Subject: Observation drone for our catalogue

We sell unmanned aircraft to forestry services, pipeline operators and rescue teams. We need a flying-wing electric observation drone with a stabilised camera in the nose. We expect to sell 150 a year. Two people take it out in a pickup, launch it from a clearing and get it back without a runway.

It should stay up for 4 hours and fly at 65 to 110 km/h, within 50 km of the ground station. Take-off mass should be 10.5 kg, including 1.5 kg of exchangeable nose payload. The camera must see ahead, to both sides and straight down. Allow for 4 g in gusts, dust, light rain and waiting in full sun. Span may be up to 3.1 m. Taken apart, every piece must lie in a load bed 1.6 m long and 1.1 m wide.

Two things are fixed. Our customers own 25.9 V, 21 Ah battery packs, 90 x 200 x 72 mm and 2.6 kg, and must be able to use them. They also own our launch catapult. Its hook is 8 mm wide, pushes on a 5 mm cross pin under the belly, and accelerates the aircraft at 8 g.

It must come down in a clearing 30 m across, on rough ground, without breaking the camera. If the radio link or the main supply fails, it must still come down safely.

We aim for a build cost of 9,000 euros without the battery. At our volume we can't write off expensive tooling.

We are a general light-engineering firm with painting, electronics assembly, machining, welding, woodworking, sheet-metal, plastics and printing shops. Castings, mouldings, gears, extrusions and composite laminates come from regular suppliers.

## Design

## What the flight asks

I size the loads for 11.6 kg, since the mass target will be hard to hold.

- Launch: 11.6 x 8 x 9.81 = 910 N forward on the cross pin.
- Canopy opening, taken at 5 g: 570 N astern, then upward.
- Gust at 4 g: less its own weight, each outer wing panel pulls up with at most a quarter of the aircraft's weight at 4 g, about 115 N.
- Touchdown: the 2.6 kg pack at 7 g presses down with 180 N.

The wing has 2.8 x (0.600 + 0.316) / 2 = 1.28 m². At 65 km/h and 11.85 kg that asks for a lift coefficient of 0.45, which leaves a tailless wing some margin above the stall.

## Layout: a clear nose and a soft landing

| Choice | Taken | Rejected, and why |
|---|---|---|
| Propeller | Pusher, folding blades | A nose propeller takes the camera's place and view |
| Landing | Parachute and air cushion | A belly landing at 65 km/h tears off the winglets, then drags the camera head, which hangs 17 mm below the body |
| Wing joint | 464 mm from the middle | At the root fairing, half the lift gives 232 N x 0.59 m = 137 N m, against about 68 N m here, both before the wing's own weight relieves them |
| Skins | Formed plastic on foam grids | Laminate is lighter, but needs slow hand lay-up for ten wing skins |
| Camera drive | Direct torque motors | 0.3° of gear backlash moves the view 5 m at 1 km |

The cost aim decides the skins. The price is mass: thin plastic needs a core under it.

Balance fixes the battery's place. A quarter of the mean chord lies about 501 mm behind the turret's mounting face. With the pack centred at 579 mm, I estimate the balance point at 472 mm, about 6% of the mean chord ahead.

## A wing that comes apart

Carbon tubes carry the bending. The joiner is 19.9 mm outside and 16 mm inside, and engages 200 mm each side. At the joint, 115 N x 469 mm = 54 N m gives 120 MPa in it. The 24/20 centre spar is worst at the body: 232 N x 646 mm = 150 N m gives 213 MPa, before the wing's own weight relieves it. An 8 mm pin sets each panel's angle, and a cross screw through it locks the panel.

The skins are 0.5 mm polycarbonate over foam cells up to 20 mm wide along the chord, or 17.8 mm square to the spar. With hinged edges such a cell buckles at 4 x 2,290 x (0.5/17.8)² = 7.2 MPa. I estimate 3.4 MPa from 4 g, and sunshine adds 15 K x 65e-6 x 2,400 = 2.3 MPa. Some rooms round fittings are wider, and need testing. One of 50 mm buckles at 7.2 x (20/50)² = 1.2 MPa, less than sunshine alone adds, so strips bonded under the skin must divide these rooms into cells of 20 mm at most. The grooves that take the centre and panel spars are open to the upper skin, and too wide as well: over the centre spar's 24.2 mm, square to it, the skin buckles at 7.2 x (17.8/24.2)² = 3.9 MPa, against 3.4 + 2.3 = 5.7 MPa from gust and sunshine. Still to be worked out are strips that clear the pin sockets, hinge blocks, pitot hoses, leads and the panel spars' ends, ribs in the hard points under the aerial rods, and foam caps over the spars.

## Materials and processes at 150 a year

| Family | Material | Process | What it asks of the shape |
|---|---|---|---|
| Body, wing, elevon and head shells | PC, 1.1 or 0.5 mm | Thermoformed, routed | Split so that each half leaves its tool |
| Wing cores | Rigid foam | Routed | Cells open through, rounded corners |
| Ribs at joint and elevon, three frames, floor | Plywood, 3 or 4 mm | Laser-cut | Flat, with tabs and slots |
| Middle frame, firewall, head frame | Aluminium 6061-T6, 3 mm | Laser-cut | Flat |
| Winglets, fairings, hatches, keel, tubs | PA12 | Powder printing | Open for the powder; pivots reamed |
| Turret shafts, housings, fork; spar fittings | Aluminium 6061-T6 | Turned or milled | Bearing seats bored with their shoulders |
| Spars and joiners | Carbon tube, and rod at the tip | Bought, cut | Straight runs, stepped down toward the tip |
| Aerial rods | Phenolic laminate tube | Sawn | Must let radio waves through |
| Camera window | Acrylic, 1.5 mm | Laser-cut, bent hot | Curved one way only |

Printing needs no tools, which suits many different shapes at this volume.

## Pointing the camera

The whole head rolls without end on a hollow shaft with a slip ring. Inside it the camera drum tilts from 20° up to 110° down.

| Axis | Needed | Available |
|---|---|---|
| Roll | Felt lip 0.08 N m at most; estimated imbalance 0.006 x 4 g = 0.024 | 0.25 N m rated, 0.7 peak |
| Tilt | Estimated imbalance 0.002 x 4 g = 0.008 N m, plus bearings and leads | 0.1 N m rated, 0.28 peak |

At 7 g, 1.5 kg at the tilt axis puts 10 N m on the front roll bearing. With 26.4 mm between bearing centres, the rear one sees about 385 N and the front one 490 N. The shaft's bending stress there is about 7 MPa, before its screw holes are counted. On the tilt axis the starboard bearing alone locates the drum, beside the encoder. The port one slides to its place and is then bonded, which takes up the scatter of the printed drum.

## Steering and thrust

Each elevon is moved 25° either way by a flat servo in the wing, through equal 20 mm arms. At 110 km/h the dynamic pressure is 572 Pa. Spread over the whole elevon, it gives 572 x 0.045 m² x 45 mm = 1.2 N m. The servo gives 0.7 N m rated and 2.2 peak, so full throw at top speed is for short moments only.

The motor gives 0.8 N m continuously, or 670 W at 8,000 rpm. I estimate 210 to 250 W for cruise and electronics together. The yoke bears on the shaft's shoulder, which takes the 45 N static thrust.

## Launch pin to parachute

The launch pin sits in a printed keel with a 7 mm cheek on each side of the hook: 910 / (2 x 7 x 5) = 13 MPa on the nylon.

The riser leaves through an aluminium fairlead above the hatch's hinge. The opening shock therefore goes into the aluminium middle frame, not into the open hatch. The fairlead lies 40 mm ahead of the balance point, to offset the wing's drag in the descent.

One servo opens the hatch latch. Friction from the 30 N pilot chute asks 0.3 x 30 N x 20 mm = 0.18 N m of its 0.7. A second servo draws the release pin after touchdown. With the canopy pulling as hard as the aircraft weighs, friction in the lugs and under the loop is 2 x 0.3 x 116 = 70 N, against 110 N peak, or about 110 x 6.6 / 7.4 = 98 N on the standby cell.

A blower fills the cushion and pushes off its door, which magnets hold. The winglets' nylon screws are meant to shear before the wing breaks, which is to be tested.

## Power, leads and aerials

The pack feeds the motor through an arming plug, and the electronics through 12, 7.4 and 5 V rails. A recovery board with its own controller and standby cell stops the motor and works latch, blower and release. It acts by itself if the autopilot falls silent.

Wing leads run in grooves of the cores to one plug at each joint. The rod aerials radiate least ahead and astern, so each radio can switch to an upright aerial in a winglet.

## Building and servicing it

The spar block is screwed between two frames, and these go into the lower shell with the battery bay and keel. The upper shell closes the body, then the centre wing is built on. Each outer panel is built in a cradle that sets its twist. Tray, propeller, battery and parachute follow, then the turret, and the arming plug comes last.

With the turret off, the avionics tray slides far enough out of the nose for its leads to be unplugged. The parachute's liner lifts out to reach latch and release. The blower comes out through the battery floor.

## Check against the brief

The model that follows doesn't have all that is asked for here yet: the strips, ribs and caps under the wing skins hold up its release, and endurance and mass await your answers.

| Target | Verdict |
|---|---|
| 4 h | **Missed**: 25.9 x 21 x 0.9 = 490 Wh, over 210 to 250 W, lasts 2 to 2.3 h. Four hours need the draw cut to 490 / 4 = 122 W, for which I see no cheap way: would you accept about 2 h per pack, once flights have confirmed the draw? |
| 10.5 kg | **Missed**: estimated 11.85 kg, 2% above what the loads are sized for; the plastic skins and their cores are my trade for cost. To meet it, 1.35 kg must come out. Laminate can't save that alone, since the plastic wing skins weigh at most 2 x 1.28 m² x 0.5 mm x 1.2 kg/dm³ = 1.5 kg, so printed parts must get lighter too, at a saving and price to be worked out; or would you accept the extra mass? The loads must then be worked out again for 12 kg |
| 1.5 kg payload | **Missed** by my turret of about 1.7 kg, collar included: 0.2 kg must come out of it. Four screws and a key hold it; their grip in the printed nose ring is to be proof-loaded. The balance is set with this turret; a 1.5 kg payload moves the balance point some 10 mm aft, which is to be tested in flight |
| View | Angles met: endless roll, tilt past straight down. Two 2.5 mm bars cross the window, one level ahead and one about 58° down; their effect on the picture is to be tested |
| 65 to 110 km/h | To be tested |
| 50 km | To be tested |
| 4 g, full sun | **Missed** by the skins in the wider rooms and over the centre and panel spars. The centre spar's 213 MPa has no limit beside it yet: the tubes' strength must be agreed with their supplier and proved by a bending test. Regular cells pass by calculation, but with only a quarter in hand (7.2 against 5.7 MPa), which is gone once the skin is 24 K warmer than when it was bonded, so skins, wider rooms and bonds are to be tested hot. How warm pack and electronics get while waiting is to be measured |
| Span 3.1 m | Met: 2.815 m |
| Load bed | Met for each piece: body 1.40 x 0.93 m with blades folded aft; panels 1.12 x 0.85 m. Carried together, they must be stacked |
| Battery | Met at its nominal size: it passes a 94 mm wide opening, and the stops leave 0.5 mm at each end, so a swollen pack may not fit. The drawn pack has a thermistor lead and a lifting loop: do yours, and which plug have they? |
| Catapult | Hook fits the 10 mm slot, but the pin's middle lies 9 mm up inside the belly: does your hook reach it? Keel bond to be proof-loaded |
| Landing, link or supply loss | To be tested. Sinking at 5 m/s, it drifts 1 m per metre of height in a 5 m/s wind, so opening height and wind limit for the 30 m clearing must be worked out. Of the 7 g that press on the pack, its own weight is 1 g, so stopping takes at least 5² / (2 x 6 x 9.81) = 0.21 m, for which the cushion's filled height is still to be set; the canopy is rated for 12 kg, so it has little in reserve, and its liner has no room for a larger one. Each aircraft must be weighed ready to fly, and stay on the ground above 12 kg |
| Dust, light rain | To be tested; the turret's felt lip wipes dust but doesn't seal against water, so the circuit boards in turret and nose must still be lacquered, with their sockets and the airspeed sensor's ports masked |
| 9,000 euros | Not costed; formed skins, printed shapes and bought tubes serve it. Parts, labour and the forms for 16 shells and skins must be priced before release |

design.py (build123d, millimetres) builds the pieces and their assembly, and ends with product, the parts list, where each made piece names the folder of its shop programs. Its other words: bodies: what moves as one, the first standing still; joins: how the copies of a body hold; joints: a tree, each at 0 in the pose drawn; stops: copies that meet at the end of a range; loops: pins that close a linkage; springs: their two ends; cables: drawn only; order: each copy with the way it comes from, and how far; show: about six seconds of the product at work; yearly: how many are made in a year; spec: the ratings, loads, sizes and flows of such a product; drives: what moves each axis; tools: tool points with their payload; balances: it walks, flies, swims or balances. Part 1 of 5:

FILE: design.py
"""Flying-wing observation drone with a two-axis camera turret, a pusher propeller and a parachute.

Body frame: x to the port tip, y aft from the turret's mounting face, z up from the body's axis.
Wing frame: x along the span, y along the chord, z square to the chord plane.
"""
import math
from functools import cache

from build123d import *


SPAN = 2815
AXIS_Z = 148  # the body's axis above the winglets' lower edges
BOND, EDGE_BOND = 0.1, 0.15  # glue lines: on a face, and between the edges of two shells
SEAM = 0.5  # gap round hatches and between skins
PLY = 3
FRAME_T = 4
PCB = 1.6
EAR_T = 2  # the mounting ears of bought units, and light brackets

# Wing
APEX = (0, 31, 61)  # where the leading edges meet
SWEEP = 29.5
INCIDENCE = 6.5
HALF_SPAN = 1400
CHORDS = (600, 316)  # at the middle and at the tip
DEPTHS = (54, 15)
EDGE_R = 2.5  # the trailing edge's round, and the least one at the nose
CAMBER = 1.7
STATIONS = (0, 0.0003, 0.0012, 0.004, 0.01, 0.025, 0.05, 0.1, 0.18, 0.3, 0.45, 0.6, 0.75, 0.88, 1)
SKIN = 0.5
ROOT_X, JOINT_X, TIP_X = 106, 464, 1399
UNDER_SEAM = ((ROOT_X, 339), (JOINT_X, 322))
BACKER_W, BACKER_T = 16, 1  # behind that seam
ROOT_FILLET, ROOT_WALL, ROOT_LAP, ROOT_SPLIT_Y = 8, 1.2, 10, 370
FLANK_SEAM_W, FLANK_SEAM_DEPTH, FLANK_SEAM_ARCS = 1, 0.4, {1: 6, -1: 22}  # the seam runs on down the body's flank; degrees on the upper and the lower shell
PITOT_D, PITOT_L, PITOT_GRIP, PITOT_BOSS = 6, 150, 40, 12  # the probe, ahead of and behind the leading edge
PITOT_HUB, BARB_D, BARB_L, BARB_PITCH = 6, 2.6, 8, 4.5

# Spars and ribs
SPAR_SWEEP = 27
SPAR_Y, SPAR_Z = 181, 6
CENTRE_SPAR, PANEL_SPAR, OUTER_SPAR, JOINER = (24, 20), (22, 20), (12, 10), (19.9, 16)  # outside, bore
JOINER_GRIP, REDUCER_L = 200, 60
TIP_SPAR, TIP_SPAR_X, TIP_REDUCER_L = 6, 1394, 40
HOSE_LINE, CABLE_LINE, LIGHT_LINE, PIN_LINE = -72, 70, 20, 165  # behind the spar
SPAR_BOND = 0.2  # between carbon and anodised aluminium: epoxy on a ply of glass scrim, which sets the glue line and insulates
ELEVON_RIB_X, OUTER_SPAR_X = 882, 1140
JOINT_RIB_X, ROOT_RIB_X = JOINT_X - SEAM - PLY / 2, JOINT_X + SEAM + PLY / 2
WEB_U = 0.72
PIN_D, PIN_L, LOCK_AT, SOCKET_H = 8, 72, 18, 22
LOCK_HOLE, LOCK_SINK, LOCK_ACCESS = 4.2, 5, 8.5  # across the pin, its lead-in, and in the skin
PLUG_D, RIB_WAY = 15, 12

CORE_WEB, CORE_CELL, CORE_CORNER = 3, 20, 5.5  # web and widest cell, along the chord
CORE_NOSE, CORE_TAIL = (2, 15), (16, 4)  # behind the leading and ahead of the trailing edge: the solid strips on which the skins' edges are bonded
CROSS_WEBS = {"centre": (123, 270, 398, 417), "inner": (512, 675, 838), "outer": (903, 1004, 1180, 1360)}
CABLE_GROOVE, COAX_GROOVE, BACKER_RELIEF_Z = 8, 5, -9.5

# Elevons and their servos
ELEVON_X = (886, 1386)
ELEVON_GAP, ELEVON_THROW = 2.5, 25
CUT_U, HINGE_U = 0.745, 0.76
HINGE_ROD, HINGE_TUBE, HINGE_BOSS, BOSS_OUT, END_PLAY = 3, 6, 5.4, 1.2, 0.3
HINGE_BORE = HINGE_ROD + 0.05  # reamed
MIDDLE_LUG, MIDDLE_PLAY, MIDDLE_BEARING, LUG_PEG = 4, 0.7, 5, 3  # the middle pivot lies inside the hinge gap
ELEVON_BAYS, ELEVON_WEB, ELEVON_LANDS = 7, 1, (1.6, 4)  # of each frame; the strips under the shells' seams at nose and tail
HORN_RIB_W, END_RIB_W, ELEVON_LAP = 22, 2, 8
HORN_AT, HORN_T, CRANK_R, ROD_L = 14, 3, 20, 80
LINK_W, LINK_L, LINK_GRIP = 5, 16, 7
SERVO_L, SERVO_T, SERVO_H, SERVO_NOSE = 35, 12, 30, 8
SERVO_LUGS, LUG_T = ((-12, -8), (31, -8), (9.5, -34)), 2
ARM_Z, ARM_T, SERVO_STAND = 2, 2.5, 6.5
BAY_AT, BAY_SIZE, COVER_LAP = (HORN_AT + 22, -ROD_L - 9), (60, 62), 4
BOX_WALL, BOX_RIB, LEAD_ROOM = 1.2, 3, 8  # the servo's frame is a box from skin to skin
DRAIN_D = 4
COVER_SCREWS, COVER_Z, COVER_SINK = ((HORN_AT + 44, -ROD_L + 15), (HORN_AT, -ROD_L - 33)), 16.5, 5

# Winglets and rods
WINGLET_T, WINGLET_WALL = 10, 0.9
WINGLET_ROUNDS, WINGLET_RIM, WINGLET_RIBS = (4.5, 2), 4, (6, 42, 100)  # outer and inner edge; count, pitch and lean of the ribs
WINGLET_X = SPAN / 2 - WINGLET_T
WINGLET = ((821, 56), (921, -AXIS_Z), (1121, -AXIS_Z), (1142, 19))  # y, z of its corners
WINGLET_CROWN = (940, 50)
SHEAR_US, LIGHT_U, LIGHT_X, LIGHT_SEAT = (0.2, 0.55), 0.36, 1393, 5
FIN_AERIAL, FIN_AERIAL_DOWN, FIN_LEAD_U, FIN_LEAD_HOLE = (130, 12, 1), 105, 0.42, 5  # inside each winglet
ROD_END, ROD_DROOP = (440, 836, -15), 7
ROD_FAIRING = ((19, 0), (19, -60), (16.5, -130), (11, -195), (4, -250))  # radius, distance from its end
ROD_D, ROD_BORE, ROD_GRIP, SLEEVE_D, SLEEVE_L = 16, 10, 36, 24, 108
COAX_HOLE, PITOT_HOLE = (440, 720), (70, 150)
COAX_RUN = ((398, 600, 8), (440, 690, 3))
HARD_POINT, HARD_POINT_WALL = (420, 612, 748), 2.5  # x0, y0, y1

# Body
BODY_R, SHELL = 88, 1.1
TAPER_Y, TAIL_Y, TAIL_R = 650, 790, 61
LINING = SHELL + 0.15
FRONT_FRAME_Y, MAIN_FRAME_Y, MIDDLE_FRAME_Y, REAR_FRAME_Y = 190, 272, 444, 728  # aft faces
MIDDLE_T = 3  # this frame is aluminium, since it takes the parachute's pull
MIDDLE_FACE = MIDDLE_FRAME_Y - MIDDLE_T
BELLY_DRAINS, DATA_AT, DATA_D = ((0, 176), (24, 430), (0, 640)), (-36, 46), 12
STRIP_W, STRIP_T, STRIP_X, STRIP_Y = 16, 1, 85.4, 16
CABLE_WAY, CABLE_WAY_D = (62, 4), 26
SPAR_WINDOW, WIRE_WINDOW = (62, 83, 231, 268), (68, 82, 284, 316)  # x0, x1, y0, y1
BLOCK_H, BLOCK_ARM, BLOCK_STOP = 28, 58, 8
BLOCK_FRONT_X, BLOCK_REAR_X = 15, 30
NOSE_SPIGOT, NOSE_BAND = 14, 14

# Hatches, parachute and cushion
CHUTE_HATCH, BATTERY_HATCH, CUSHION_DOOR = (50, 292, 437), (51, 463, 717), (44, 451, 561)  # half width, y0, y1
AIR_INLETS = ((50, 60, 58, 98), (50, 60, 110, 150))  # x0, x1, y0, y1; on the port underside
HATCH_R, LEDGE, COAMING_LAP, COAMING_T = 8, 4, 6, 1.8
HATCH_SCREW_YS, HATCH_BOSS = (BATTERY_HATCH[1] + 9, BATTERY_HATCH[2] - 9), 3.5
HATCH_HOLE, HATCH_BOSS_D = 3.6, 9.2  # ISO 273 coarse for M3, since both pieces are printed and the screws lie far apart
HATCH_RECESS = HATCH_BOSS_D + 2 * SEAM  # in the coaming: a boss has as much room as the hatch's edge
GASKET, GASKET_ROOM = (3, 2), 1.4
LINER_Y, LINER_FLOOR, LINER_T, LINER_SCREW_YS = (310, 419), -62, 1, (340, 390)
KEEL_FOOT, LAUNCH_SLOT, LAUNCH_AT, LAUNCH_PIN = 40, (-5, 5, 279, 326), (286, -79), (5, 24)
HATCH_HINGE, KNUCKLE_R, HATCH_PIN = (MIDDLE_FRAME_Y + 2, 94), 4, 3
KNUCKLE_X, HINGE_LUG_X = (14, 20), (20.3, 25)
SPINE_W, SPINE_Z, TONGUE_T, PILOT_CHUTE = 3, 77, 4.5, (60, 18)
LATCH_AT, LATCH_TURN = (-9.5, 71.5), 80
RELEASE_Z, RELEASE_OUT, RELEASE_D, RELEASE_TRAVEL = 55, 9.5, 5, 12
RELEASE_LUGS, RELEASE_BASE, RELEASE_SIDES = ((-8.5, -3.5), (3.5, 17.5)), 3, (-5.5, 13)
FAIRLEAD_Z, FAIRLEAD_BORE, FAIRLEAD_R, FAIRLEAD_FROM, LOOP_ROOM = 108, 8, 4, 11, 16  # top, bore and round of its mouth; where bore and slot end, above the pin
SPOOL_D, SPOOL_T, SPOOL_GROOVE, CRANK_GAP, CRANK_SLEEVE = 12, 2.5, 4.2, 0.7, (4, 2.2, 2)
TUB_ROOF, TUB_WALL, MAGNET, MAGNET_YS, MAGNET_Z = -51.2, 1.2, (6, 3), (CUSHION_DOOR[1] + 7, CUSHION_DOOR[2] - 7), -82.5
RUNNER_FLANGE, RUNNER_HOLES, RUNNER_HOLE = 8, (572, 598, 660, 690), (14, -61)  # the tub's sides run on under the battery; diameter and height of their holes
BLOWER, BLOWER_INLET, BLOWER_AT, BLOWER_EARS = (46, 20), 26, (0, 580, -72), ((-22, -20), (22, 20))
NOZZLE_D, NOZZLE_X, BLOWER_WINDOW = 16, 12, (56, 58)  # the window in floor and pad through which the blower comes out
STILL_AT, STILL_SEAT, STILL_WINDOW, STILL_GLASS_Z, STILL_HOLES = (44, 229), -50, 24, -62, 22
STILL_LENS, STILL_FLOOR = (20, 9), 3

# Battery bay and avionics
BATTERY, BATTERY_Y, FLOOR_Z, FLOOR_W, PAD_T = (90, 200, 72), 579, -45, 112, 2
STRAP_YS, STRAP_W, STRAP_LAP, HANDLE = (BATTERY_Y - 50, BATTERY_Y + 50), 20, 30, (72, 24)
TAB_W, TAB_X, STOP_H, GUSSET_L, GUSSET_TAB = 20, 30, 20, 20, 8
SHELF_Z, SHELF_W, SHELF_END = -1, 44, 892
CONTROLLER, CONTROLLER_Y, CONTROLLER_EARS = (36, 70, 14), 842, 41
TRAY_W, TRAY_T, TRAY_Y, TRAY_Z, TRAY_LIP = 100, 1, (28, 264), -21, 14
TRAY_SCREW = (44, -13)
MODULES = {"Tracker": ((70, 35, 8), (0, 56)), "Video transmitter": ((60, 44, 14), (0, 170)), "Modem": ((58, 34, 14), (0, 215)), "Beacon": ((40, 22, 12), (-19, 250))}  # size, place
MODULE_EDGE, MODULE_THREAD, DAMPER_THREAD = 7, 5, 4.5
RECEIVER, RECEIVER_AT = (38, 38, 12), (0, 38, 68)
AUTOPILOT, AUTOPILOT_Y, DAMPER_H = (76, 66), 111, 10
POWER_BOARD, POWER_Z = (108, 56), 26
RECOVERY_BOARD, RECOVERY_Y, STANDBY_CELL, STANDBY_Y, LINK_SLOT = (68, 54), 140, (30, 54, 12), 74, (41, 158)  # under the tray
THIN_NUT = 1.5
# The power board stands on hexagon standoffs, so that it comes off from the battery bay
POST_M = 3  # both threads, major diameter
POST_PITCH = 0.5  # thread pitch
POST_L = 6  # length of the hexagon, the height that it gives
POST_STUD = 6  # stud length
POST_AF = 5.5  # width across flats
POST_DEPTH = 4.5  # female thread depth
AXIS_BOARD, ROLL_BOARD_Z = (56, 42), 51
BOARD_MARGIN, BOARD_CORNER, SPACER_H, WIRE_HOLE = 4, 3, 5, 3.75
AUTOPILOT_PLUGS = {"power": (16, 27), "recovery": (-11, 28), "port wing": (33, 15), "still camera": (33, -1), "modem": (33, -13),
                   "starboard wing": (-33, 15), "video": (-33, -1), "beacon": (-33, -13), "turret": (-23, -28), "tracker": (-8, -28), "receiver": (7, -28.5), "backup": (20, -28), "pitot": (18, 10)}
POWER_PLUGS = {"battery": (-22, 21), "plus": (4, 9), "minus": (-25, 8), "harness": (26, 22), "thermistor": (46, 11)}
RECOVERY_PLUGS = {"link": (2.5, 22), "controller": (-18, 22), "cell": (26, 3), "latch": (14, -19), "release": (-2, -19), "blower": (-19, -21)}
AXIS_PLUGS = {"supply": (-12.5, 16), "motor": (0, 16), "link": (12.5, 16), "encoder": (23, 0), "sensor": (-23, 0)}

# Tail and propeller
COWL = ((61, 0), (56.5, 1), (55, 2), (53.5, 3), (52, 4), (50.5, 5), (49, 5.5), (47, 6))  # radius and rise of each row
COWL_PITCH, COWL_WALL, COWL_FLANGE = 25, 1.6, 3
THRUST_Z = COWL[-1][1]
COWL_END = TAIL_Y + COWL_PITCH * (len(COWL) - 1)
COWL_SCREW, COWL_THROAT = 25, 29
COWL_VENT_Y, COWL_VENT_DOWN = 843, 20  # low on the port flank, out of the rain
ARMING_Y, ARMING_TOP, ARMING = 816, 58, (16, 9)
FIREWALL_D, FIREWALL_T, FIREWALL_SCREW_R, MOTOR_SCREW_R = 83, 3, 36, 15
MOTOR_D, MOTOR_L, MOTOR_JOURNAL, MOTOR_SHAFT, SHAFT_FLAT = 50, 62, 8, 6, 2.5
PROP_Y, PROP_TURN, YOKE_T, FOLD_R, BLADE_ROOT = 992, -1.5, 14, 21, (12, 8)
# Each blade folds on the ground shoulder of a shoulder screw, whose nut is clamped up on a spacer against the shoulder's end
BOLT_D, BOLT_L, BOLT_RELIEF = 4, 16, 1  # shoulder, and the grinding relief under the head
BOLT_M, BOLT_PITCH, BOLT_B, BOLT_NECK, BOLT_NECKW = 3, 0.5, 7, 2.2, 1.5  # thread, its length with the neck, and the neck
BOLT_HEAD, BOLT_K, BOLT_HEX, BOLT_SOCKET = 7, 3, 2, 1.5
BOLT_SPACER, YOKE_W = (6, 3.2, 2), BOLT_L - 0.2
BLADE = ((30, 14, 7, 56), (36, 35, 13, 46), (45, 42, 13, 40), (54, 40, 13, 36), (75, 32, 11, 29), (100, 24, 9.5, 23), (140, 19, 8, 16), (187, 15, 6, 12))  # radius, chord, lead, pitch angle
SPINNER_D, SPINNER_L, SPINNER_FOOT, SPINNER_THREAD, TOMMY_D, TOMMY_AT = 20, 21, 6, 11, 2.5, 17

# Turret; its lengths run forward from the mounting face
COLLAR_L, COLLAR_PLATE, COLLAR_BORE = 18, 2, 169
COLLAR_SCREW_AT, COLLAR_WINDOW_D = 8, 32
COLLAR_WINDOWS = ((44, 41), (-44, 41), (44, -41), (-44, -41), (55, 0), (-55, 0), (0, -58))
SEAL_T, SEAL_LAND, SEAL_ROOM, SEAL_PRESS = 1, (148, 156), 1, 0.4  # the felt lip; where it is bonded, the step behind it, and how far the head bends it back
HEAD_R, HEAD_NOSE, HEAD_CORNER, HEAD_DOME, HEAD_MOUTH = 105, 240, 56, 250, 85.5
HEAD_BACK = COLLAR_L + SEAL_T - SEAL_PRESS
HEAD_SHOULDER, HEAD_SHOULDER_R = 45, 28.5
HEAD_SCREW, HEAD_FRAME_T, HEAD_FRAME_W, HEAD_STRIP = (52, 48), 3, 4.5, (66, 178)
HEAD_DOWEL, HEAD_DOWEL_AT = (3, 8), 8  # two centre the head on the fork, each so far from a screw
SLOT_W, SLOT_TOP, SLOT_BACK = 72, 38, 60
PANE_FRONT, PANE_BELOW, PANE_R, PANE_T, PANE_LAP = 231, 95, 58, 1.5, 3
BAR_ANGLE, BAR_W = 60, 2.5
ROLL_MOTOR, TILT_MOTOR = (50, 35, 26, 16, 18, 0.6), (40, 25.5, 17, 15.2, 12, 0.4)  # outside, stator bore, rotor bore, length, slots, air gap
STACK = 8
FRONT_BEARING, REAR_BEARING, TILT_BEARING = (25, 37, 7), (20, 32, 7), (17, 26, 5)
ROLL_WAVE = (31.6, 26.4, 0.4, 1.6)  # wave washer: outside, bore, sheet, working height
SLIP_FIT = 0.025  # an outer ring slides to its place, and is bonded there
# The starboard bearing alone locates the drum, beside the encoder, and no spring spreads the fork. The port bearing takes up the printed halves' scatter
RETAINER_T, RETAINER_W, TILT_FLOAT = 1, 43, 0.8
WIRE_BORE = 9
ROLL_STACK_AT, FRONT_BEARING_AT, HOUSING_SCREW_R = 41, 46, 29.5
FORK_AT, FORK_T, FORK_PILOT, FORK_SCREW_R = 55.5, 6, 2, 8.5
ARM_X, FORK_ARM_T, FORK_ARM_W, ARM_BOSS_R, ARM_SCREW_Z, REBATE = 47.5, 6, 42, 29, 9, 1
TILT_AT, TILT_DOWN, TILT_RANGE = 148, 14, (-20, 110)
TILT_LUG_D, OVERTRAVEL = 6, 2
TILT_STACK_X, TILT_SCREW_R, TILT_BOARD_AT = 59.6, 25, -58
ENCODER_BORE, ENCODER_EARS, ENCODER_H, RING_T = 15, 21.5, 3.6, 2.5
RING_AT = ENCODER_H + 0.9  # the magnet ring above the read head's feet
DRUM_R, DRUM_HALF, DRUM_WALL, DRUM_SIDE = 74, 42, 1.2, 2
DRUM_POSTS, PIVOT_SCREW_R, PIVOT_FLANGE = ((38, 38), (-38, 38), (-38, -38), (38, -38)), 13, 3
FLANGE_D = 33
DRUM_PILOT, DRUM_FLOOR, CAMERA_FLOOR, LENS_SINK = 1.5, 5, 3, 5
DRUM_PILOT_D, DRUM_FLOAT = 6, 0.4  # the pilots stand in radial slots, which centre the halves on each other whatever their shrinkage
CAMERA, CAMERA_AT, CAMERA_SCREWS, LENS_D = (90, 60, 50), -7, ((32, 20), (32, -20), (-32, 20), (-32, -20)), 36  # so placed, it balances the drum
TRIM_AT, TRIM = (-88, 12), (20, 25)  # a brass weight opposite the tilt motor balances the head

# Screws: head diameter, head height, key
CAP = {2: (3.8, 2, 1.5), 3: (5.5, 3, 2.5), 4: (7, 4, 3)}
BUTTON = {3: (5.7, 1.65, 2), 4: (7.6, 2.2, 2.5)}
SUNK = {3: (6.72, 1.86, 2), 4: (8.96, 2.48, 2.5)}
NUT = {2: (4, 1.6, 2.2), 3: (5.5, 2.4, 4), 4: (7, 3.2, 5)}  # across flats, height, height with a nylon ring
WASHER = {3: (3.2, 7, 0.5), 4: (4.3, 9, 0.8)}
CLEAR = {2: 2.2, 3: 3.4, 4: 4.5}
TAP_RUN_OUT = 2  # core hole beyond a blind thread
PILOT, TAP_CLEAR = 1.7, 2.5  # for the 2.2 thread-forming screws

UP = (Align.CENTER, Align.CENTER, Align.MIN)
DOWN = (Align.CENTER, Align.CENTER, Align.MAX)
SIDES = (1, -1)


def sin(angle):
    return math.sin(math.radians(angle))


def cos(angle):
    return math.cos(math.radians(angle))


def tan(angle):
    return math.tan(math.radians(angle))


def ring(radius, count=4, start=45):
    return [(radius * cos(start + k * 360 / count), radius * sin(start + k * 360 / count)) for k in range(count)]


def corners(x, y):
    return [(x, y), (-x, y), (-x, -y), (x, -y)]


def board_holes(size):
    return corners(size[0] / 2 - BOARD_MARGIN, size[1] / 2 - BOARD_MARGIN)


def facing(origin, way, x_dir=None):
    """A place whose z points the given way."""
    return Location(Plane(origin, x_dir=x_dir, z_dir=way))


def station(y, x=0, z=0):
    """A place on a cross-section of the body: x to port, y up, z forward."""
    return facing((x, y, z), (0, -1, 0), (1, 0, 0))


def opposite(place, symmetric="x"):
    """The starboard place that matches a port one, for a piece that is symmetric, or mirrored, along that axis of its own."""
    plane = Plane(place)
    origin, x, z = (Vector(-v.X, v.Y, v.Z) for v in (plane.origin, plane.x_dir, plane.z_dir))
    return facing(origin, -z if symmetric == "z" else z, -x if symmetric == "x" else x)


def pair(*places, symmetric="x"):
    return [*places, *(opposite(place, symmetric) for place in places)]


def mirrored(shape, plane=Plane.YZ):
    with BuildPart() as twin:
        add(shape)
        mirror(about=plane, mode=Mode.REPLACE)
    return twin.part


def broken(steps):
    """A turned contour of (diameter, z) or (diameter, z, chamfer) as plain points; its ends lie on end faces."""
    points = []
    for k, (d, z, *edge) in enumerate(steps):
        here = Vector(d / 2, z)
        if not edge:
            points.append(here)
            continue
        for j in (k - 1, k + 1):
            way = Vector(steps[j][0] / 2, steps[j][1]) - here if 0 <= j < len(steps) else Vector(-edge[0], 0)
            points.append(here + way.normalized() * abs(edge[0]))
    return [(round(2 * p.X, 3), round(p.Y, 3)) for p in points]


def turned(outside, inside=None):
    """A round piece about z. Both contours run from low z to high; a chamfer at a bore's mouth is negative."""
    inside = inside or [(0, outside[0][1]), (0, outside[-1][1])]
    with BuildPart() as piece:
        with BuildSketch(Plane.XZ):
            Polygon(*[(d / 2, z) for d, z in broken(outside) + broken(inside)[::-1]], align=None)
        revolve(axis=Axis.Z)
    return piece.part


def sleeve(outside, bore, length):
    with BuildPart() as piece:
        with BuildSketch():
            Circle(outside / 2)
            if bore:
                Circle(bore / 2, mode=Mode.SUBTRACT)
        extrude(amount=length)
    return piece.part


# ---------------------------------------------------------------- the wing's form

DIHEDRAL = math.degrees(math.asin(tan(SPAR_SWEEP) * tan(INCIDENCE)))  # keeps the spar level
WING = Pos(APEX) * Rot(X=-INCIDENCE) * Rot(Y=-DIHEDRAL)


def foil(x, u, side, inset=0.0):
    """A point of the upper (1) or lower (-1) side at the share u of the chord, inset under the surface."""
    ends = []
    for k in (0, 1):
        def core(t):
            s = t * t
            half = 5 * (0.2969 * t - 0.126 * s - 0.3516 * s**2 + 0.2843 * s**3 - 0.1036 * s**4)  # NACA four-digit thickness
            return Vector(k * HALF_SPAN, k * HALF_SPAN * tan(SWEEP) + EDGE_R + s * (CHORDS[k] - 2 * EDGE_R), (DEPTHS[k] - 2 * EDGE_R) * (CAMBER * s * (1 - s) ** 2 + side * half))

        t = math.sqrt(u)
        way = (core(t + 1e-5) - core(t - 1e-5)).normalized()
        ends.append(core(t) + Vector(0, -way.Z, way.Y) * side * (EDGE_R - inset))
    return ends[0] + (ends[1] - ends[0]) * (x / HALF_SPAN)


def mean_line(x, u):
    return (foil(x, u, 1, EDGE_R) + foil(x, u, -1, EDGE_R)) / 2


def wing_section(x, inset):
    round_nose = [(u, 1) for u in STATIONS[::-1]] + [(u, -1) for u in STATIONS[1:]]
    points = [foil(x, u, side, inset) for u, side in round_nose]
    tail = mean_line(x, 1) + Vector(0, EDGE_R - inset, 0)
    return Wire([Edge.make_spline(points, parameters=[1 - side * u**0.6 for u, side in round_nose]), Edge.make_three_point_arc(points[-1], tail, points[0])])


@cache
def wing(x0, x1, inset=0.0):
    return Solid.make_loft([wing_section(x, inset) for x in (x0, x1)], ruled=True)


def spar(x, behind=0):
    """A place on the spar's line, or on a line behind it: z outboard along the spar, y up."""
    return facing((x, SPAR_Y + behind + x * tan(SPAR_SWEEP), SPAR_Z), (cos(SPAR_SWEEP), sin(SPAR_SWEEP), 0), (-sin(SPAR_SWEEP), cos(SPAR_SWEEP), 0))


def spar_line(behind):
    return lambda x: spar(x, behind).position.Y


def chord_line(u, behind=0):
    return lambda x: mean_line(x, u).Y + behind


def along_spar(x0, x1):
    return (x1 - x0) / cos(SPAR_SWEEP)


HINGE_ENDS = [mean_line(x, HINGE_U) for x in ELEVON_X]
HINGE_WAY = HINGE_ENDS[1] - HINGE_ENDS[0]
ELEVON_UP = HINGE_WAY.cross(mean_line(sum(ELEVON_X) / 2, 1) - HINGE_ENDS[0]).normalized()
ELEVON = facing(HINGE_ENDS[0], ELEVON_UP, Vector(1, 0, 0) - ELEVON_UP * ELEVON_UP.X)  # x along the span
HINGE = facing(HINGE_ENDS[0], ELEVON_UP, HINGE_WAY)  # x along the hinge
HINGE_SWEEP = HINGE_WAY.get_angle(Plane(ELEVON).x_dir)
ELEVON_L, HINGE_L = ELEVON_X[1] - ELEVON_X[0], HINGE_WAY.length
ALONG_HINGE = Rot(Y=90)  # turns a piece's z along the hinge
CUTOUT_X = (ELEVON_X[0] - ELEVON_GAP, ELEVON_X[1] + ELEVON_GAP)
LOCK = spar(JOINT_RIB_X - PLY / 2, PIN_LINE) * Pos(0, 0, -LOCK_AT)
PITOT_BAY = (CROSS_WEBS["centre"][2] + CORE_WEB / 2, CROSS_WEBS["centre"][3] - CORE_WEB / 2)
PITOT_X, PITOT_W = sum(PITOT_BAY) / 2, PITOT_BAY[1] - PITOT_BAY[0] - 2 * BOND
PITOT = facing((WING * Pos(mean_line(PITOT_X, 0.005))).position, (0, -1, 0), (0, 0, 1))  # in the body's frame
LIGHT = foil(LIGHT_X, LIGHT_U, 1)
ROD = facing(ROD_END, (0, cos(ROD_DROOP), -sin(ROD_DROOP)), (1, 0, 0))

# ---------------------------------------------------------------- the body's form

TAPER_R = ((TAIL_Y - TAPER_Y) ** 2 + (BODY_R - TAIL_R) ** 2) / (2 * (BODY_R - TAIL_R))
HATCH_OPEN = round(180 + 2 * math.degrees(math.atan2(HATCH_HINGE[1] - BODY_R, HATCH_HINGE[0] - CHUTE_HATCH[1] - SEAM)), 1)  # flat on the back
SPAR_WAY = Plane(WING * spar(0)).z_dir
SPAR_APEX = Plane.YZ.intersect(Axis((WING * spar(0)).position, SPAR_WAY))
SPAR_ANGLE = SPAR_WAY.get_angle(Vector(1, 0, 0))  # in plan


def hull_radius(y, inset=0.0):
    return BODY_R - TAPER_R + math.sqrt((TAPER_R - inset) ** 2 - max(y - TAPER_Y, 0) ** 2)


@cache
def hull(inset=0.0, front=-1, back=TAIL_Y + 1):
    with BuildPart() as body:
        with BuildSketch():
            with BuildLine():
                Polyline((hull_radius(back, inset), back), (0, back), (0, front), (BODY_R - inset, front), (BODY_R - inset, TAPER_Y))
                TangentArc((BODY_R - inset, TAPER_Y), (hull_radius(back, inset), back), tangent=(0, 1))
            make_face()
        revolve(axis=Axis.Y)
    return body.part


def panel(x0, x1, y0, y1, radius):
    """An opening in plan."""
    with BuildSketch() as plan:
        with Locations(((x0 + x1) / 2, (y0 + y1) / 2)):
            RectangleRounded(x1 - x0, y1 - y0, radius)
    return plan.sketch


def hatch_plan(hatch, more=0.0):
    half, y0, y1 = hatch
    return panel(-half - more, half + more, y0 - more, y1 + more, HATCH_R + more)


def patch(plan, outer, inner, side=1):
    """The part of the hull, between two depths under its surface, that lies over (1) or under (-1) a plan."""
    with BuildPart() as piece:
        extrude(plan, amount=BODY_R + 1, dir=(0, 0, side))
        add(hull(outer), mode=Mode.INTERSECT)
        add(hull(inner), mode=Mode.SUBTRACT)
    return piece.part


# ---------------------------------------------------------------- wing skins

def skin(side, x0, x1, openings):
    with BuildPart() as sheet:
        add(wing(x0, x1))
        add(wing(x0 - 1, x1 + 1, SKIN), mode=Mode.SUBTRACT)
        split(bisect_by=Plane.XY.offset(side * EDGE_BOND / 2), keep=Keep.TOP if side > 0 else Keep.BOTTOM)
        for opening in openings.values():
            extrude(opening, amount=DEPTHS[0], both=True, mode=Mode.SUBTRACT)
    return sheet.part


def round_opening(x, y, d):
    with BuildSketch() as plan:
        with Locations((x, y)):
            Circle(d / 2)
    return plan.sketch


def seam_y(x):
    (x0, y0), (x1, y1) = UNDER_SEAM
    return y0 + (y1 - y0) * (x - x0) / (x1 - x0)


def beyond_seam(way):
    """All that lies behind (1) or ahead of (-1) the seam across the underside."""
    edge = [(x, seam_y(x) - way * SEAM / 2) for x in (ROOT_X - 10, JOINT_X + 10)]
    with BuildSketch() as plan:
        Polygon(*(edge + [(x, y + way * CHORDS[0]) for x, y in edge[::-1]])[::way], align=None)
    return plan.sketch


def elevon_cutout():
    front = [foil(x, CUT_U, 1, EDGE_R) for x in CUTOUT_X]
    back = [mean_line(x, 1) + Vector(0, 10, 0) for x in CUTOUT_X[::-1]]
    with BuildSketch() as plan:
        Polygon(*[(p.X, p.Y) for p in front + back], align=None)
        fillet(plan.vertices(), 1.6)
    return plan.sketch


BAY = (HINGE * Pos(BAY_AT)).position


def servo_opening():
    with BuildSketch() as plan:
        with Locations((BAY.X, BAY.Y)):
            RectangleRounded(*BAY_SIZE, 4, rotation=HINGE_SWEEP)
    return plan.sketch


def pitot_notch(more=0.0):
    half, edge = PITOT_D / 2 + 2 + more, mean_line(PITOT_X, 0).Y
    return panel(PITOT_X - half, PITOT_X + half, edge - PITOT_W, edge + PITOT_D + more, 2 + more)


CENTRE_SKIN_X, PANEL_SKIN_X = (ROOT_X + 2 * BOND, JOINT_X - SEAM), (JOINT_X + SEAM, TIP_X)
SKINS = {  # side, ends, openings
    "centre upper skin": (1, *CENTRE_SKIN_X, {"lock screw hole": round_opening(LOCK.position.X, LOCK.position.Y, LOCK_ACCESS)}),
    "centre front skin": (-1, *CENTRE_SKIN_X, {"seam": beyond_seam(1)}),
    "centre rear skin": (-1, *CENTRE_SKIN_X, {"cable hole": round_opening(*COAX_HOLE, 10), "seam": beyond_seam(-1)}),
    "upper skin": (1, *PANEL_SKIN_X, {"light hole": round_opening(LIGHT.X, LIGHT.Y, 6), "servo bay": servo_opening(), "elevon cut-out": elevon_cutout()}),
    "lower skin": (-1, *PANEL_SKIN_X, {"drain": round_opening(BAY.X, BAY.Y, DRAIN_D), "elevon cut-out": elevon_cutout()}),
}


@cache
def centre_skin(name):
    return skin(*SKINS[name])


def notched(plain):
    with BuildPart() as sheet:
        add(plain)
        extrude(pitot_notch(), amount=DEPTHS[0], both=True, mode=Mode.SUBTRACT)
    return sheet.part


def make_port_centre_upper_skin():
    return notched(centre_skin("centre upper skin"))


def make_port_centre_front_skin():
    return notched(centre_skin("centre front skin"))


@cache
def make_port_centre_rear_skin():
    return skin(*SKINS["centre rear skin"])


@cache
def make_port_upper_skin():
    return skin(*SKINS["upper skin"])


@cache
def make_port_lower_skin():
    return skin(*SKINS["lower skin"])


def make_starboard_centre_upper_skin():
    return mirrored(centre_skin("centre upper skin"))


def make_starboard_centre_front_skin():
    return mirrored(centre_skin("centre front skin"))


def make_starboard_centre_rear_skin():
    return mirrored(make_port_centre_rear_skin())


def make_starboard_upper_skin():
    return mirrored(make_port_upper_skin())


def make_starboard_lower_skin():
    return mirrored(make_port_lower_skin())


@cache
def make_port_seam_backer():
    """Laps the two lower skins of the centre wing, and so closes its torsion box."""
    ends = (ROOT_X + ROOT_LAP + SEAM, JOINT_RIB_X - PLY / 2 - SEAM)
    with BuildPart() as backer:
        with BuildSketch():
            Polygon(*[(x, seam_y(x) + way * BACKER_W / 2) for x, way in zip(ends + ends[::-1], (-1, -1, 1, 1))], align=None)
        extrude(amount=-DEPTHS[0])
        add(wing(ROOT_X, JOINT_X, SKIN + BOND), mode=Mode.INTERSECT)
        add(wing(ROOT_X, JOINT_X, SKIN + BOND + BACKER_T), mode=Mode.SUBTRACT)
    return backer.part


def make_starboard_seam_backer():
    return mirrored(make_port_seam_backer())


# ---------------------------------------------------------------- ribs, webs and spars

def rib_place(x):
    return facing((x, 0, 0), (1, 0, 0), (0, 1, 0))


def rib_edge(x, u, side):
    """A point of a rib's square-cut edge, low enough for both of its faces to clear the swept skin."""
    here = foil(x, u, side)
    across, way = foil(x + PLY / 2, u, side) - here, (foil(x, u * 1.001, side) - here).normalized()
    point = foil(x, u, side, SKIN + BOND + abs(across.Y * way.Z - across.Z * way.Y))
    return point.Y, point.Z


def rib(x, passes, lightening, end=0.99, nose=0.01):
    """passes: diameter and distance behind the spar of all that runs through it. lightening: shares of the chord."""
    shares = [nose, *(u for u in STATIONS if nose < u < end - 0.05), end]
    with BuildPart() as plate:
        with BuildSketch():
            with BuildLine():
                upper, lower = (Spline(*[rib_edge(x, u, side) for u in shares]) for side in SIDES)
                Line(upper @ 0, lower @ 0)
                Line(upper @ 1, lower @ 1)
            make_face()
            for d, behind in passes:
                with Locations((spar(x, behind).position.Y, SPAR_Z)):
                    Ellipse(d / 2 / cos(SPAR_SWEEP) + PLY / 2 * tan(SPAR_SWEEP) + 2 * BOND, d / 2 + BOND, mode=Mode.SUBTRACT)
            for u in lightening:
                middle, depth = mean_line(x, u), (foil(x, u, 1) - foil(x, u, -1)).length
                with Locations((middle.Y, middle.Z)):
                    SlotOverall(34, round(depth - 14), mode=Mode.SUBTRACT)
        extrude(amount=PLY / 2, both=True)
    return plate.part


def make_joint_rib():
    return rib(JOINT_RIB_X, [(CENTRE_SPAR[0], 0), (PLUG_D, CABLE_LINE), (PIN_D + 0.4, PIN_LINE)], (0.12, 0.21, 0.53, 0.75))


def make_root_rib():
    return rib(ROOT_RIB_X, [(PANEL_SPAR[0], 0), (PLUG_D, CABLE_LINE), (PIN_D + 0.4, PIN_LINE)], (0.12, 0.21, 0.53, 0.75))


def make_elevon_rib():
    hinge = HINGE_ENDS[0] + HINGE_WAY * ((ELEVON_RIB_X - ELEVON_X[0]) / ELEVON_L)
    with BuildPart() as plate:
        add(rib(ELEVON_RIB_X, [(PANEL_SPAR[0], 0), (RIB_WAY, CABLE_LINE)], (0.11, 0.2, 0.6)))
        with Locations((hinge.Y, hinge.Z)):
            Hole(4)  # for the hinge block's nose
    return plate.part


WEB_X = (CUTOUT_X[0] + 1, CUTOUT_X[1] - 1)
WEB_WAY = Vector(WEB_X[1] - WEB_X[0], mean_line(WEB_X[1], WEB_U).Y - mean_line(WEB_X[0], WEB_U).Y, 0)
WEB = facing((WEB_X[0], mean_line(WEB_X[0], WEB_U).Y, 0), WEB_WAY.cross(Vector(0, 0, 1)), WEB_WAY)
HINGE_TUBE_ENDS = (HORN_RIB_W, HINGE_L - END_RIB_W - 3)
HINGE_MIDDLE = sum(HINGE_TUBE_ENDS) / 2
MIDDLE_PIVOT = (HINGE * Pos(HINGE_MIDDLE, 0, 0)).position
LUG_FOOT = Plane(WEB).to_local_coords(MIDDLE_PIVOT)  # along the web, up, and ahead of it


def make_rear_web():
    aft = WEB_U + 0.005  # the wing is thinnest at the web's aft face
    with BuildPart() as web:
        with BuildSketch():
            Polygon(*[(k * WEB_WAY.length, foil(WEB_X[k], aft, side, SKIN + BOND).Z) for k, side in ((0, -1), (1, -1), (1, 1), (0, 1))], align=None)
            with Locations((LUG_FOOT.X, LUG_FOOT.Y)):
                Circle(LUG_PEG / 2 + BOND, mode=Mode.SUBTRACT)
        extrude(amount=PLY / 2, both=True)
    return web.part


def mitred_tube(size, length, keep):
    """A carbon tube from z = 0 that is cut off there, parallel to the ribs."""
    with BuildPart() as tube:
        with Locations((0, 0, -size[0] if keep > 0 else -length)):
            add(sleeve(*size, length + size[0]))
        split(bisect_by=Plane((0, 0, 0), z_dir=(-sin(SPAR_SWEEP), 0, cos(SPAR_SWEEP))), keep=Keep.TOP if keep > 0 else Keep.BOTTOM)
    return tube.part


CENTRE_SPAR_L = round(along_spar(0, JOINT_X - SEAM) - BLOCK_STOP - 1)
PANEL_SPAR_L = round(along_spar(JOINT_X, ELEVON_RIB_X)) + 12
OUTER_SPAR_L = round(along_spar(ELEVON_RIB_X, OUTER_SPAR_X)) + REDUCER_L
REDUCER = spar(JOINT_X + SEAM) * Pos(0, 0, PANEL_SPAR_L - REDUCER_L)
TIP_REDUCER = REDUCER * Pos(0, 0, OUTER_SPAR_L - TIP_REDUCER_L)
TIP_SPAR_L = round(along_spar(TIP_REDUCER.position.X, TIP_SPAR_X))


def make_centre_spar():
    return mitred_tube(CENTRE_SPAR, CENTRE_SPAR_L, -1)


def make_panel_spar():
    return mitred_tube(PANEL_SPAR, PANEL_SPAR_L, 1)


def make_outer_spar():
    return sleeve(*OUTER_SPAR, OUTER_SPAR_L)


def make_joiner():
    return turned([(JOINER[0], -JOINER_GRIP, 1), (JOINER[0], JOINER_GRIP, 1)], [(JOINER[1], -JOINER_GRIP), (JOINER[1], JOINER_GRIP)])


def make_tip_spar():
    return sleeve(TIP_SPAR, 0, TIP_SPAR_L)


def reducer_contours(tube, held, length):
    """A flanged bush that is bonded into a tube, round a thinner spar."""
    seat, bore = tube[1] - 2 * SPAR_BOND, round(held + 2 * SPAR_BOND, 1)
    return [(seat, 0, 0.8), (seat, length), (tube[0], length), (tube[0], length + 2, 0.3)], [(bore, 0), (bore, length + 2, -0.5)]


SPAR_BUSH, TIP_BUSH = reducer_contours(PANEL_SPAR, OUTER_SPAR[0], REDUCER_L), reducer_contours(OUTER_SPAR, TIP_SPAR, TIP_REDUCER_L)


def make_spar_reducer():
    return turned(*SPAR_BUSH)


def make_tip_reducer():
    return turned(*TIP_BUSH)


def make_pin_socket():
    """Bonded to a rib at x = 0. The cross boss takes the lock screw's insert from either side."""
    with BuildPart() as socket:
        with Locations(Rot(Z=SPAR_SWEEP)):
            with Locations(ALONG_HINGE * Pos(0, 0, -PIN_D)):
                Cylinder(PIN_D / 2 + 2.5, PIN_L / 2 + PIN_D, align=UP)
            with Locations((LOCK_AT, 0, 0)):
                Cylinder(5, SOCKET_H)
        with BuildSketch(Plane.YZ):
            RectangleRounded(40, SOCKET_H, 4)
        extrude(amount=2.5)
        split(bisect_by=Plane.YZ.offset(BOND))
        with Locations(Rot(Z=SPAR_SWEEP)):
            with Locations(ALONG_HINGE):
                Cylinder(PIN_D / 2 + BOND, 2 * PIN_L, mode=Mode.SUBTRACT)
            with Locations((LOCK_AT, 0, 0)):
                Hole(2.5)
    return socket.part


LOCK_HOLE_AT = facing((0, PIN_D / 2, -along_spar(JOINT_RIB_X - PLY / 2, JOINT_X) - LOCK_AT), (0, 1, 0))
INCIDENCE_PIN = [(PIN_D, -PIN_L / 2, 1), (PIN_D, PIN_L / 2, 0.5)]


def make_incidence_pin():
    """The lock screw passes right through it, and is tightened with its head on the insert. The pin is bonded into the panel with that screw in place."""
    with BuildPart() as pin:
        add(turned(INCIDENCE_PIN))
        with Locations(LOCK_HOLE_AT):
            CounterSinkHole(LOCK_HOLE / 2, LOCK_SINK / 2, PIN_D + 1, 90)
    return pin.part


def make_wing_socket():
    return turned([(PLUG_D, -16, 1), (PLUG_D, 0)], [(0, -16), (0, -7), (PLUG_D - 3, -7), (PLUG_D - 3, 0, -0.5)])


def make_wing_plug():
    return turned([(PLUG_D - 3.2, -6.8, 0.5), (PLUG_D - 3.2, 0), (PLUG_D, 0), (PLUG_D, 14, 1)])


# ---------------------------------------------------------------- wing cores

def band(x0, x1, front, back, corner=0):
    """In plan, between two stations and two lines along the span."""
    with BuildSketch() as plan:
        Polygon((x0, front(x0)), (x1, front(x1)), (x1, back(x1)), (x0, back(x0)), align=None)
        if corner:
            fillet(plan.vertices(), corner)
    return plan.sketch


def shifted(line, behind):
    return lambda x: line(x) + behind


def lanes(front, back, x0, x1):
    """The front and back edges of the fewest lanes that share the room between two lines, with a web between each two."""
    widest = max(back(x) - front(x) for x in (x0, x1))
    count = math.ceil((widest + CORE_WEB) / (CORE_CELL + CORE_WEB) - 0.01) if widest > 0 else 0
    edge = lambda k, less: (lambda x: front(x) + (back(x) + CORE_WEB - front(x)) * k / count - less)
    return [(edge(k, 0), edge(k + 1, CORE_WEB)) for k in range(count)]


def strip(front, back, window=True):
    """Between two lines behind the spar: a window through the core, or foam that stays."""
    return spar_line(front), spar_line(back), window


def servo_box(more=0.0):
    middle = (HINGE * Pos(BAY_AT[0], BAY_AT[1] - LEAD_ROOM / 2)).position
    with BuildSketch() as plan:
        with Locations((middle.X, middle.Y)):
            RectangleRounded(BAY_SIZE[0] + 2 * (COVER_LAP + more), BAY_SIZE[1] + 2 * (COVER_LAP + more) + LEAD_ROOM, CORE_CORNER + more, rotation=HINGE_SWEEP)
    return plan.sketch


def along_line(x0, x1, behind):
    return spar(x0, behind).position, spar(x1, behind).position


REAR_WEB_FACE = -(PLY / 2 + BOND) * WEB_WAY.length / WEB_WAY.X
COAX_WAY = Vector(COAX_RUN[1][:2]) - Vector(COAX_RUN[0][:2])
COAX_LINE = [Vector(*COAX_RUN[0][:2], SPAR_Z - 1) + COAX_WAY * share for share in (-2.1, 0.7)]
RUN_OUT = 2 * CORE_CORNER + 1
SOCKET_ROOM = (PIN_LINE - 25, PIN_LINE + 25)
LIGHT_TURN = (spar(ELEVON_RIB_X + 14, CABLE_LINE).position, spar(ELEVON_RIB_X + 58, LIGHT_LINE).position)
FIN_TURN = (spar(CROSS_WEBS["outer"][-1] + 6, LIGHT_LINE).position, mean_line(TIP_X, FIN_LEAD_U) - Vector(13, 0, 0))
HOSE_GROOVE = (CABLE_GROOVE, *along_line(ROOT_X, PITOT_X, HOSE_LINE))
CORES = {
    # ways: lines that run along the middle of a lane. rooms: by cell along the span, what takes the lanes' place
    "centre": {"ends": (CROSS_WEBS["centre"][0] - CORE_WEB / 2, JOINT_RIB_X - PLY / 2 - BOND), "spar": CENTRE_SPAR[0], "ways": (HOSE_LINE, CABLE_LINE), "tail": (1, *CORE_TAIL),
               "rooms": {4: [(spar_line(SOCKET_ROOM[0]), chord_line(1, RUN_OUT), True)]},  # for the pin socket and the hard point
               "grooves": [(CABLE_GROOVE, *along_line(ROOT_X, JOINT_X - 30, CABLE_LINE)), (COAX_GROOVE, *COAX_LINE)]},
    "inner": {"ends": (ROOT_RIB_X + PLY / 2 + BOND, ELEVON_RIB_X - PLY / 2 - BOND), "spar": PANEL_SPAR[0], "ways": (CABLE_LINE,), "tail": (1, *CORE_TAIL),
              "rooms": {0: [strip(*SOCKET_ROOM)], 3: [strip(170, 205)]},  # for the pin socket and the hinge block
              "grooves": [(CABLE_GROOVE, *along_line(JOINT_X + 30, ELEVON_RIB_X - 30, CABLE_LINE))]},
    "outer": {"ends": (ELEVON_RIB_X + PLY / 2 + BOND, CUTOUT_X[1] - BOND), "spar": OUTER_SPAR[0], "ways": (LIGHT_LINE,), "tail": (WEB_U, CORE_WEB - REAR_WEB_FACE, -REAR_WEB_FACE),
              "rooms": {0: [strip(-14, 27), strip(50, 80)],  # for the panel spar's end and the leads; round the servo's box the foam is solid
                        1: [(spar_line(LIGHT_LINE + CORE_CELL / 2 + CORE_WEB), chord_line(HINGE_U, (BAY_AT[1] + BAY_SIZE[1] / 2 + COVER_LAP) / cos(HINGE_SWEEP)), False)]},
              "grooves": [(CABLE_GROOVE, *along_line(ELEVON_RIB_X, ELEVON_RIB_X + 50, CABLE_LINE)), (COAX_GROOVE, *LIGHT_TURN),
                          (COAX_GROOVE, *along_line(ELEVON_RIB_X + 90, TIP_X - 20, LIGHT_LINE)), (COAX_GROOVE, *FIN_TURN)]},
}


def core_outline(name):
    u, _, edge = CORES[name]["tail"]
    return band(*CORES[name]["ends"], chord_line(0, CORE_NOSE[0] - EDGE_R), chord_line(u, -edge))

def core_windows(name):
    """Through the core, between its webs. The end cells are open toward the ribs."""
    core = CORES[name]
    (x0, x1), (u, tail, _), half = core["ends"], core["tail"], (core["spar"] / 2 + BOND) / cos(SPAR_SWEEP)
    fixed = [strip(-half, half, False), *(strip(line - CORE_CELL / 2, line + CORE_CELL / 2) for line in core["ways"])]
    faces = [x0 - RUN_OUT, *(x + side * CORE_WEB / 2 for x in CROSS_WEBS[name] for side in (-1, 1)), x1 + RUN_OUT]
    windows = [servo_box(BOND)] if name == "outer" else []
    for cell, (start, end) in enumerate(zip(faces[::2], faces[1::2])):
        if end < x0 + 1:
            continue
        rooms = core["rooms"].get(cell, [])
        kept = [(front, back, window) for front, back, window in fixed if not any(room[0](start) < front(start) < room[1](start) for room in rooms)]
        edge, cells = chord_line(0, CORE_NOSE[1] - EDGE_R), []
        for front, back, window in sorted(kept + rooms, key=lambda taken: taken[0](start)):
            cells += lanes(edge, shifted(front, -CORE_WEB), start, end) + ([(front, back)] if window else [])
            edge = shifted(back, CORE_WEB)
        windows += [band(start, end, *lane, CORE_CORNER) for lane in cells + lanes(edge, chord_line(u, -tail), start, end)]
    return windows


def pitot_pocket():
    return band(*PITOT_BAY, chord_line(0, -RUN_OUT), spar_line(HOSE_LINE + CORE_CELL / 2 - 2), CORE_CORNER)


def groove(d, start, end):
    with BuildPart() as room:
        with BuildSketch(Plane(start, x_dir=(0, 0, 1), z_dir=end - start)):
            SlotCenterPoint((DEPTHS[0], 0), (0, 0), d)
        extrude(amount=(end - start).length)
    return room.part


def core_grooves(name):
    """Open to the upper skin, with a round floor: diameter, and the two ends of the axis. The first takes the spar."""
    core = CORES[name]
    return [(core["spar"] + 2 * BOND, *along_line(core["ends"][0] - 10, core["ends"][1] + 10, 0)), *core["grooves"]]


def backer_relief():
    x0, x1 = CORES["centre"]["ends"]
    return band(x0 - 1, x1 + 1, lambda x: seam_y(x) - BACKER_W / 2 - SEAM, lambda x: seam_y(x) + BACKER_W / 2 + SEAM)


@cache
def wing_core(name):
    x0, x1 = CORES[name]["ends"]
    with BuildSketch() as grid:
        add(core_outline(name))
        add(core_windows(name), mode=Mode.SUBTRACT)
    with BuildPart() as core:
        extrude(grid.sketch, amount=DEPTHS[0], both=True)
        add(wing(x0 - 1, x1 + 1, SKIN + BOND), mode=Mode.INTERSECT)
        for sizes in core_grooves(name):
            add(groove(*sizes), mode=Mode.SUBTRACT)
        if name == "centre":
            extrude(Pos(0, 0, BACKER_RELIEF_Z) * backer_relief(), amount=DEPTHS[0], dir=(0, 0, -1), mode=Mode.SUBTRACT)
    return core.part


def make_port_centre_core():
    with BuildPart() as core:
        add(wing_core("centre"))
        extrude(pitot_pocket(), amount=DEPTHS[0], both=True, mode=Mode.SUBTRACT)
        add(groove(*HOSE_GROOVE), mode=Mode.SUBTRACT)
    return core.part


def make_port_inner_core():
    return wing_core("inner")


def make_port_outer_core():
    return wing_core("outer")


def make_starboard_centre_core():
    return mirrored(wing_core("centre"))


def make_starboard_inner_core():
    return mirrored(wing_core("inner"))


def make_starboard_outer_core():
    return mirrored(wing_core("outer"))


# ---------------------------------------------------------------- root fairings, tips and rods

@cache
def root_fairing():
    """Blends the wing into the body, and carries the centre skins on a lap."""
    with BuildPart() as fairing:
        add(WING * wing(15, ROOT_X))
        add(hull(1))
        fillet([e for e in fairing.edges().filter_by(GeomType.BSPLINE) if all(abs(math.hypot((e @ t).X, (e @ t).Z) - hull_radius((e @ t).Y, 1)) < 0.1 for t in (0.1, 0.5, 0.9))], ROOT_FILLET)
        add(hull(-1.5 * BOND, -2, TAIL_Y + 2), mode=Mode.SUBTRACT)
        add(WING * wing(ROOT_X - 1, ROOT_X + ROOT_LAP, SKIN + BOND))
        add(WING * wing(10, ROOT_X - ROOT_WALL, ROOT_WALL), mode=Mode.SUBTRACT)
        add(WING * wing(ROOT_X, ROOT_X + ROOT_LAP + 1, SKIN + ROOT_WALL), mode=Mode.SUBTRACT)
        with Locations(WING * spar(ROOT_X)):
            Cylinder(CENTRE_SPAR[0] / 2 + 2, 18)
            Cylinder(CENTRE_SPAR[0] / 2 + BOND, 30, mode=Mode.SUBTRACT)
        with Locations(WING * spar(ROOT_X, CABLE_LINE)):
            Cylinder(10, 20, mode=Mode.SUBTRACT)
        with Locations(*[WING * Pos(mean_line(ROOT_X, u)) * ALONG_HINGE for u in (0.12, 0.18, 0.6, 0.68)]):
            Cylinder(11, 6, mode=Mode.SUBTRACT)
    return fairing.part


@cache
def root_half(way):
    with BuildPart() as half:
        add(root_fairing())
        split(bisect_by=Plane((0, ROOT_SPLIT_Y + way * SEAM / 2, 0), z_dir=(0, way, 0)))
    return half.part


def make_port_front_fairing():
    return root_half(-1)


def make_starboard_front_fairing():
    return mirrored(root_half(-1))


def make_port_rear_fairing():
    return root_half(1)


def make_starboard_rear_fairing():
    return mirrored(root_half(1))


PITOT_BARBS = [Pos(side * BARB_PITCH / 2, 0, -PITOT_GRIP - PITOT_HUB) for side in SIDES]


def make_pitot_mount():
    """Bonded between two cross webs of the core, and to both skins. It holds the probe clear of the body and the head, a quarter of the chord ahead of the wing."""
    probe, edge = WING.inverse() * PITOT, mean_line(PITOT_X, 0).Y
    with BuildPart() as mount:
        extrude(panel(PITOT_X - PITOT_W / 2, PITOT_X + PITOT_W / 2, edge - PITOT_W, edge + 2 * PITOT_GRIP, 1), amount=DEPTHS[0], both=True)
        add(wing(PITOT_X - PITOT_W, PITOT_X + PITOT_W, SKIN + BOND), mode=Mode.INTERSECT)
        with BuildPart():  # fills the notch in the skins
            extrude(pitot_notch(-EDGE_BOND), amount=DEPTHS[0], both=True)
            add(wing(PITOT_X - PITOT_W, PITOT_X + PITOT_W), mode=Mode.INTERSECT)
        with Locations(probe):
            Cylinder(PITOT_D / 2 + 1.3, 2 * PITOT_BOSS)
            Cylinder(PITOT_D / 2 + BOND, 4 * PITOT_GRIP, mode=Mode.SUBTRACT)
        split(bisect_by=Plane(probe).offset(-PITOT_GRIP))
    return mount.part


def make_pitot():
    """Total pressure enters at the tip and static pressure at the four side holes; each has its barb behind the hub."""
    with BuildPart() as probe:
        add(turned([(PITOT_D, -PITOT_GRIP), (PITOT_D, PITOT_L, 1.5)], [(2, -PITOT_GRIP), (2, PITOT_L)]))
        with BuildSketch(Plane.XY.offset(-PITOT_GRIP)):
            SlotCenterToCenter(BARB_PITCH, PITOT_D + 1.5)
        extrude(amount=-PITOT_HUB)
        with Locations(*PITOT_BARBS):
            add(turned([(BARB_D - 0.6, -BARB_L), (BARB_D, -BARB_L / 2), (BARB_D - 0.6, -BARB_L / 2), (BARB_D - 0.6, 0)], [(1.2, -BARB_L), (1.2, 0)]))
        with Locations(*[facing((x, y, PITOT_L - 4 * PITOT_D), (x, y, 0)) for x, y in ring(PITOT_D / 2)]):
            Hole(0.4, 0.7)
    return probe.part


*SHEAR_SCREWS, FIN_LEAD = [facing((WINGLET_X, p.Y, p.Z), (1, 0, 0), (0, 1, 0)) for p in ((WING * Pos(mean_line(TIP_X, u))).position for u in (*SHEAR_US, FIN_LEAD_U))]
HINGE_ROD_L = 574
HINGE_ROD_FROM = -19


@cache
def make_port_tip_rib():
    """Closes the panel; holds the spar's end, the elevon's outer pivot, the light and the winglet's inserts."""
    with BuildPart() as tip:
        add(wing(CUTOUT_X[1], TIP_X + 1, SKIN + BOND))
        add(wing(TIP_X + 2 * BOND, TIP_X + 5))
        split(bisect_by=Plane(WING.inverse() * facing((WINGLET_X, 0, 0), (-1, 0, 0))))
        for u, length in ((0.11, 26), (0.255, 18), (0.45, 34), (0.64, 30)):
            with BuildSketch(Plane(Pos(mean_line(CUTOUT_X[1], u)) * rib_place(0))):
                SlotOverall(length, 6)
            extrude(amount=8, both=True, mode=Mode.SUBTRACT)
        with Locations(TIP_REDUCER * Pos(0, 0, TIP_SPAR_L + SEAM)):
            Cylinder(TIP_SPAR / 2 + BOND, 20, align=DOWN, mode=Mode.SUBTRACT)
            Box(TIP_SPAR - 1, TIP_SPAR, 20, align=(Align.CENTER, Align.MIN, Align.MAX), mode=Mode.SUBTRACT)  # open to the upper skin
        with Locations(HINGE * Pos(HINGE_L + BOSS_OUT + END_PLAY, 0, 0) * ALONG_HINGE):
            Cylinder(HINGE_BOSS / 2, 5, align=UP)
            Cylinder(HINGE_BORE / 2, 60, mode=Mode.SUBTRACT)
        with Locations(*[WING.inverse() * place for place in SHEAR_SCREWS]):
            Hole(2, 8)
        with Locations(WING.inverse() * FIN_LEAD):
            Hole(FIN_LEAD_HOLE / 2, 20)
        with Locations(LIGHT):
            Hole(3, LIGHT_SEAT)
            Hole(2, 10)
            with Locations(Pos(0, 0, -8) * Rot(Y=-90)):
                Cylinder(1.5, 8, align=UP, mode=Mode.SUBTRACT)  # for the light's lead
    return tip.part


def make_starboard_tip_rib():
    return mirrored(make_port_tip_rib())


def winglet_outline():
    with BuildSketch() as outline:
        with BuildLine():
            Polyline(*WINGLET)
            ThreePointArc(WINGLET[-1], WINGLET_CROWN, WINGLET[0])
        make_face()
        fillet(outline.vertices(), 6)
    return outline.sketch


WINGLET_PLACE = rib_place(WINGLET_X)


WINGLET_BOLTS = [(place.position.Y, place.position.Z) for place in SHEAR_SCREWS]
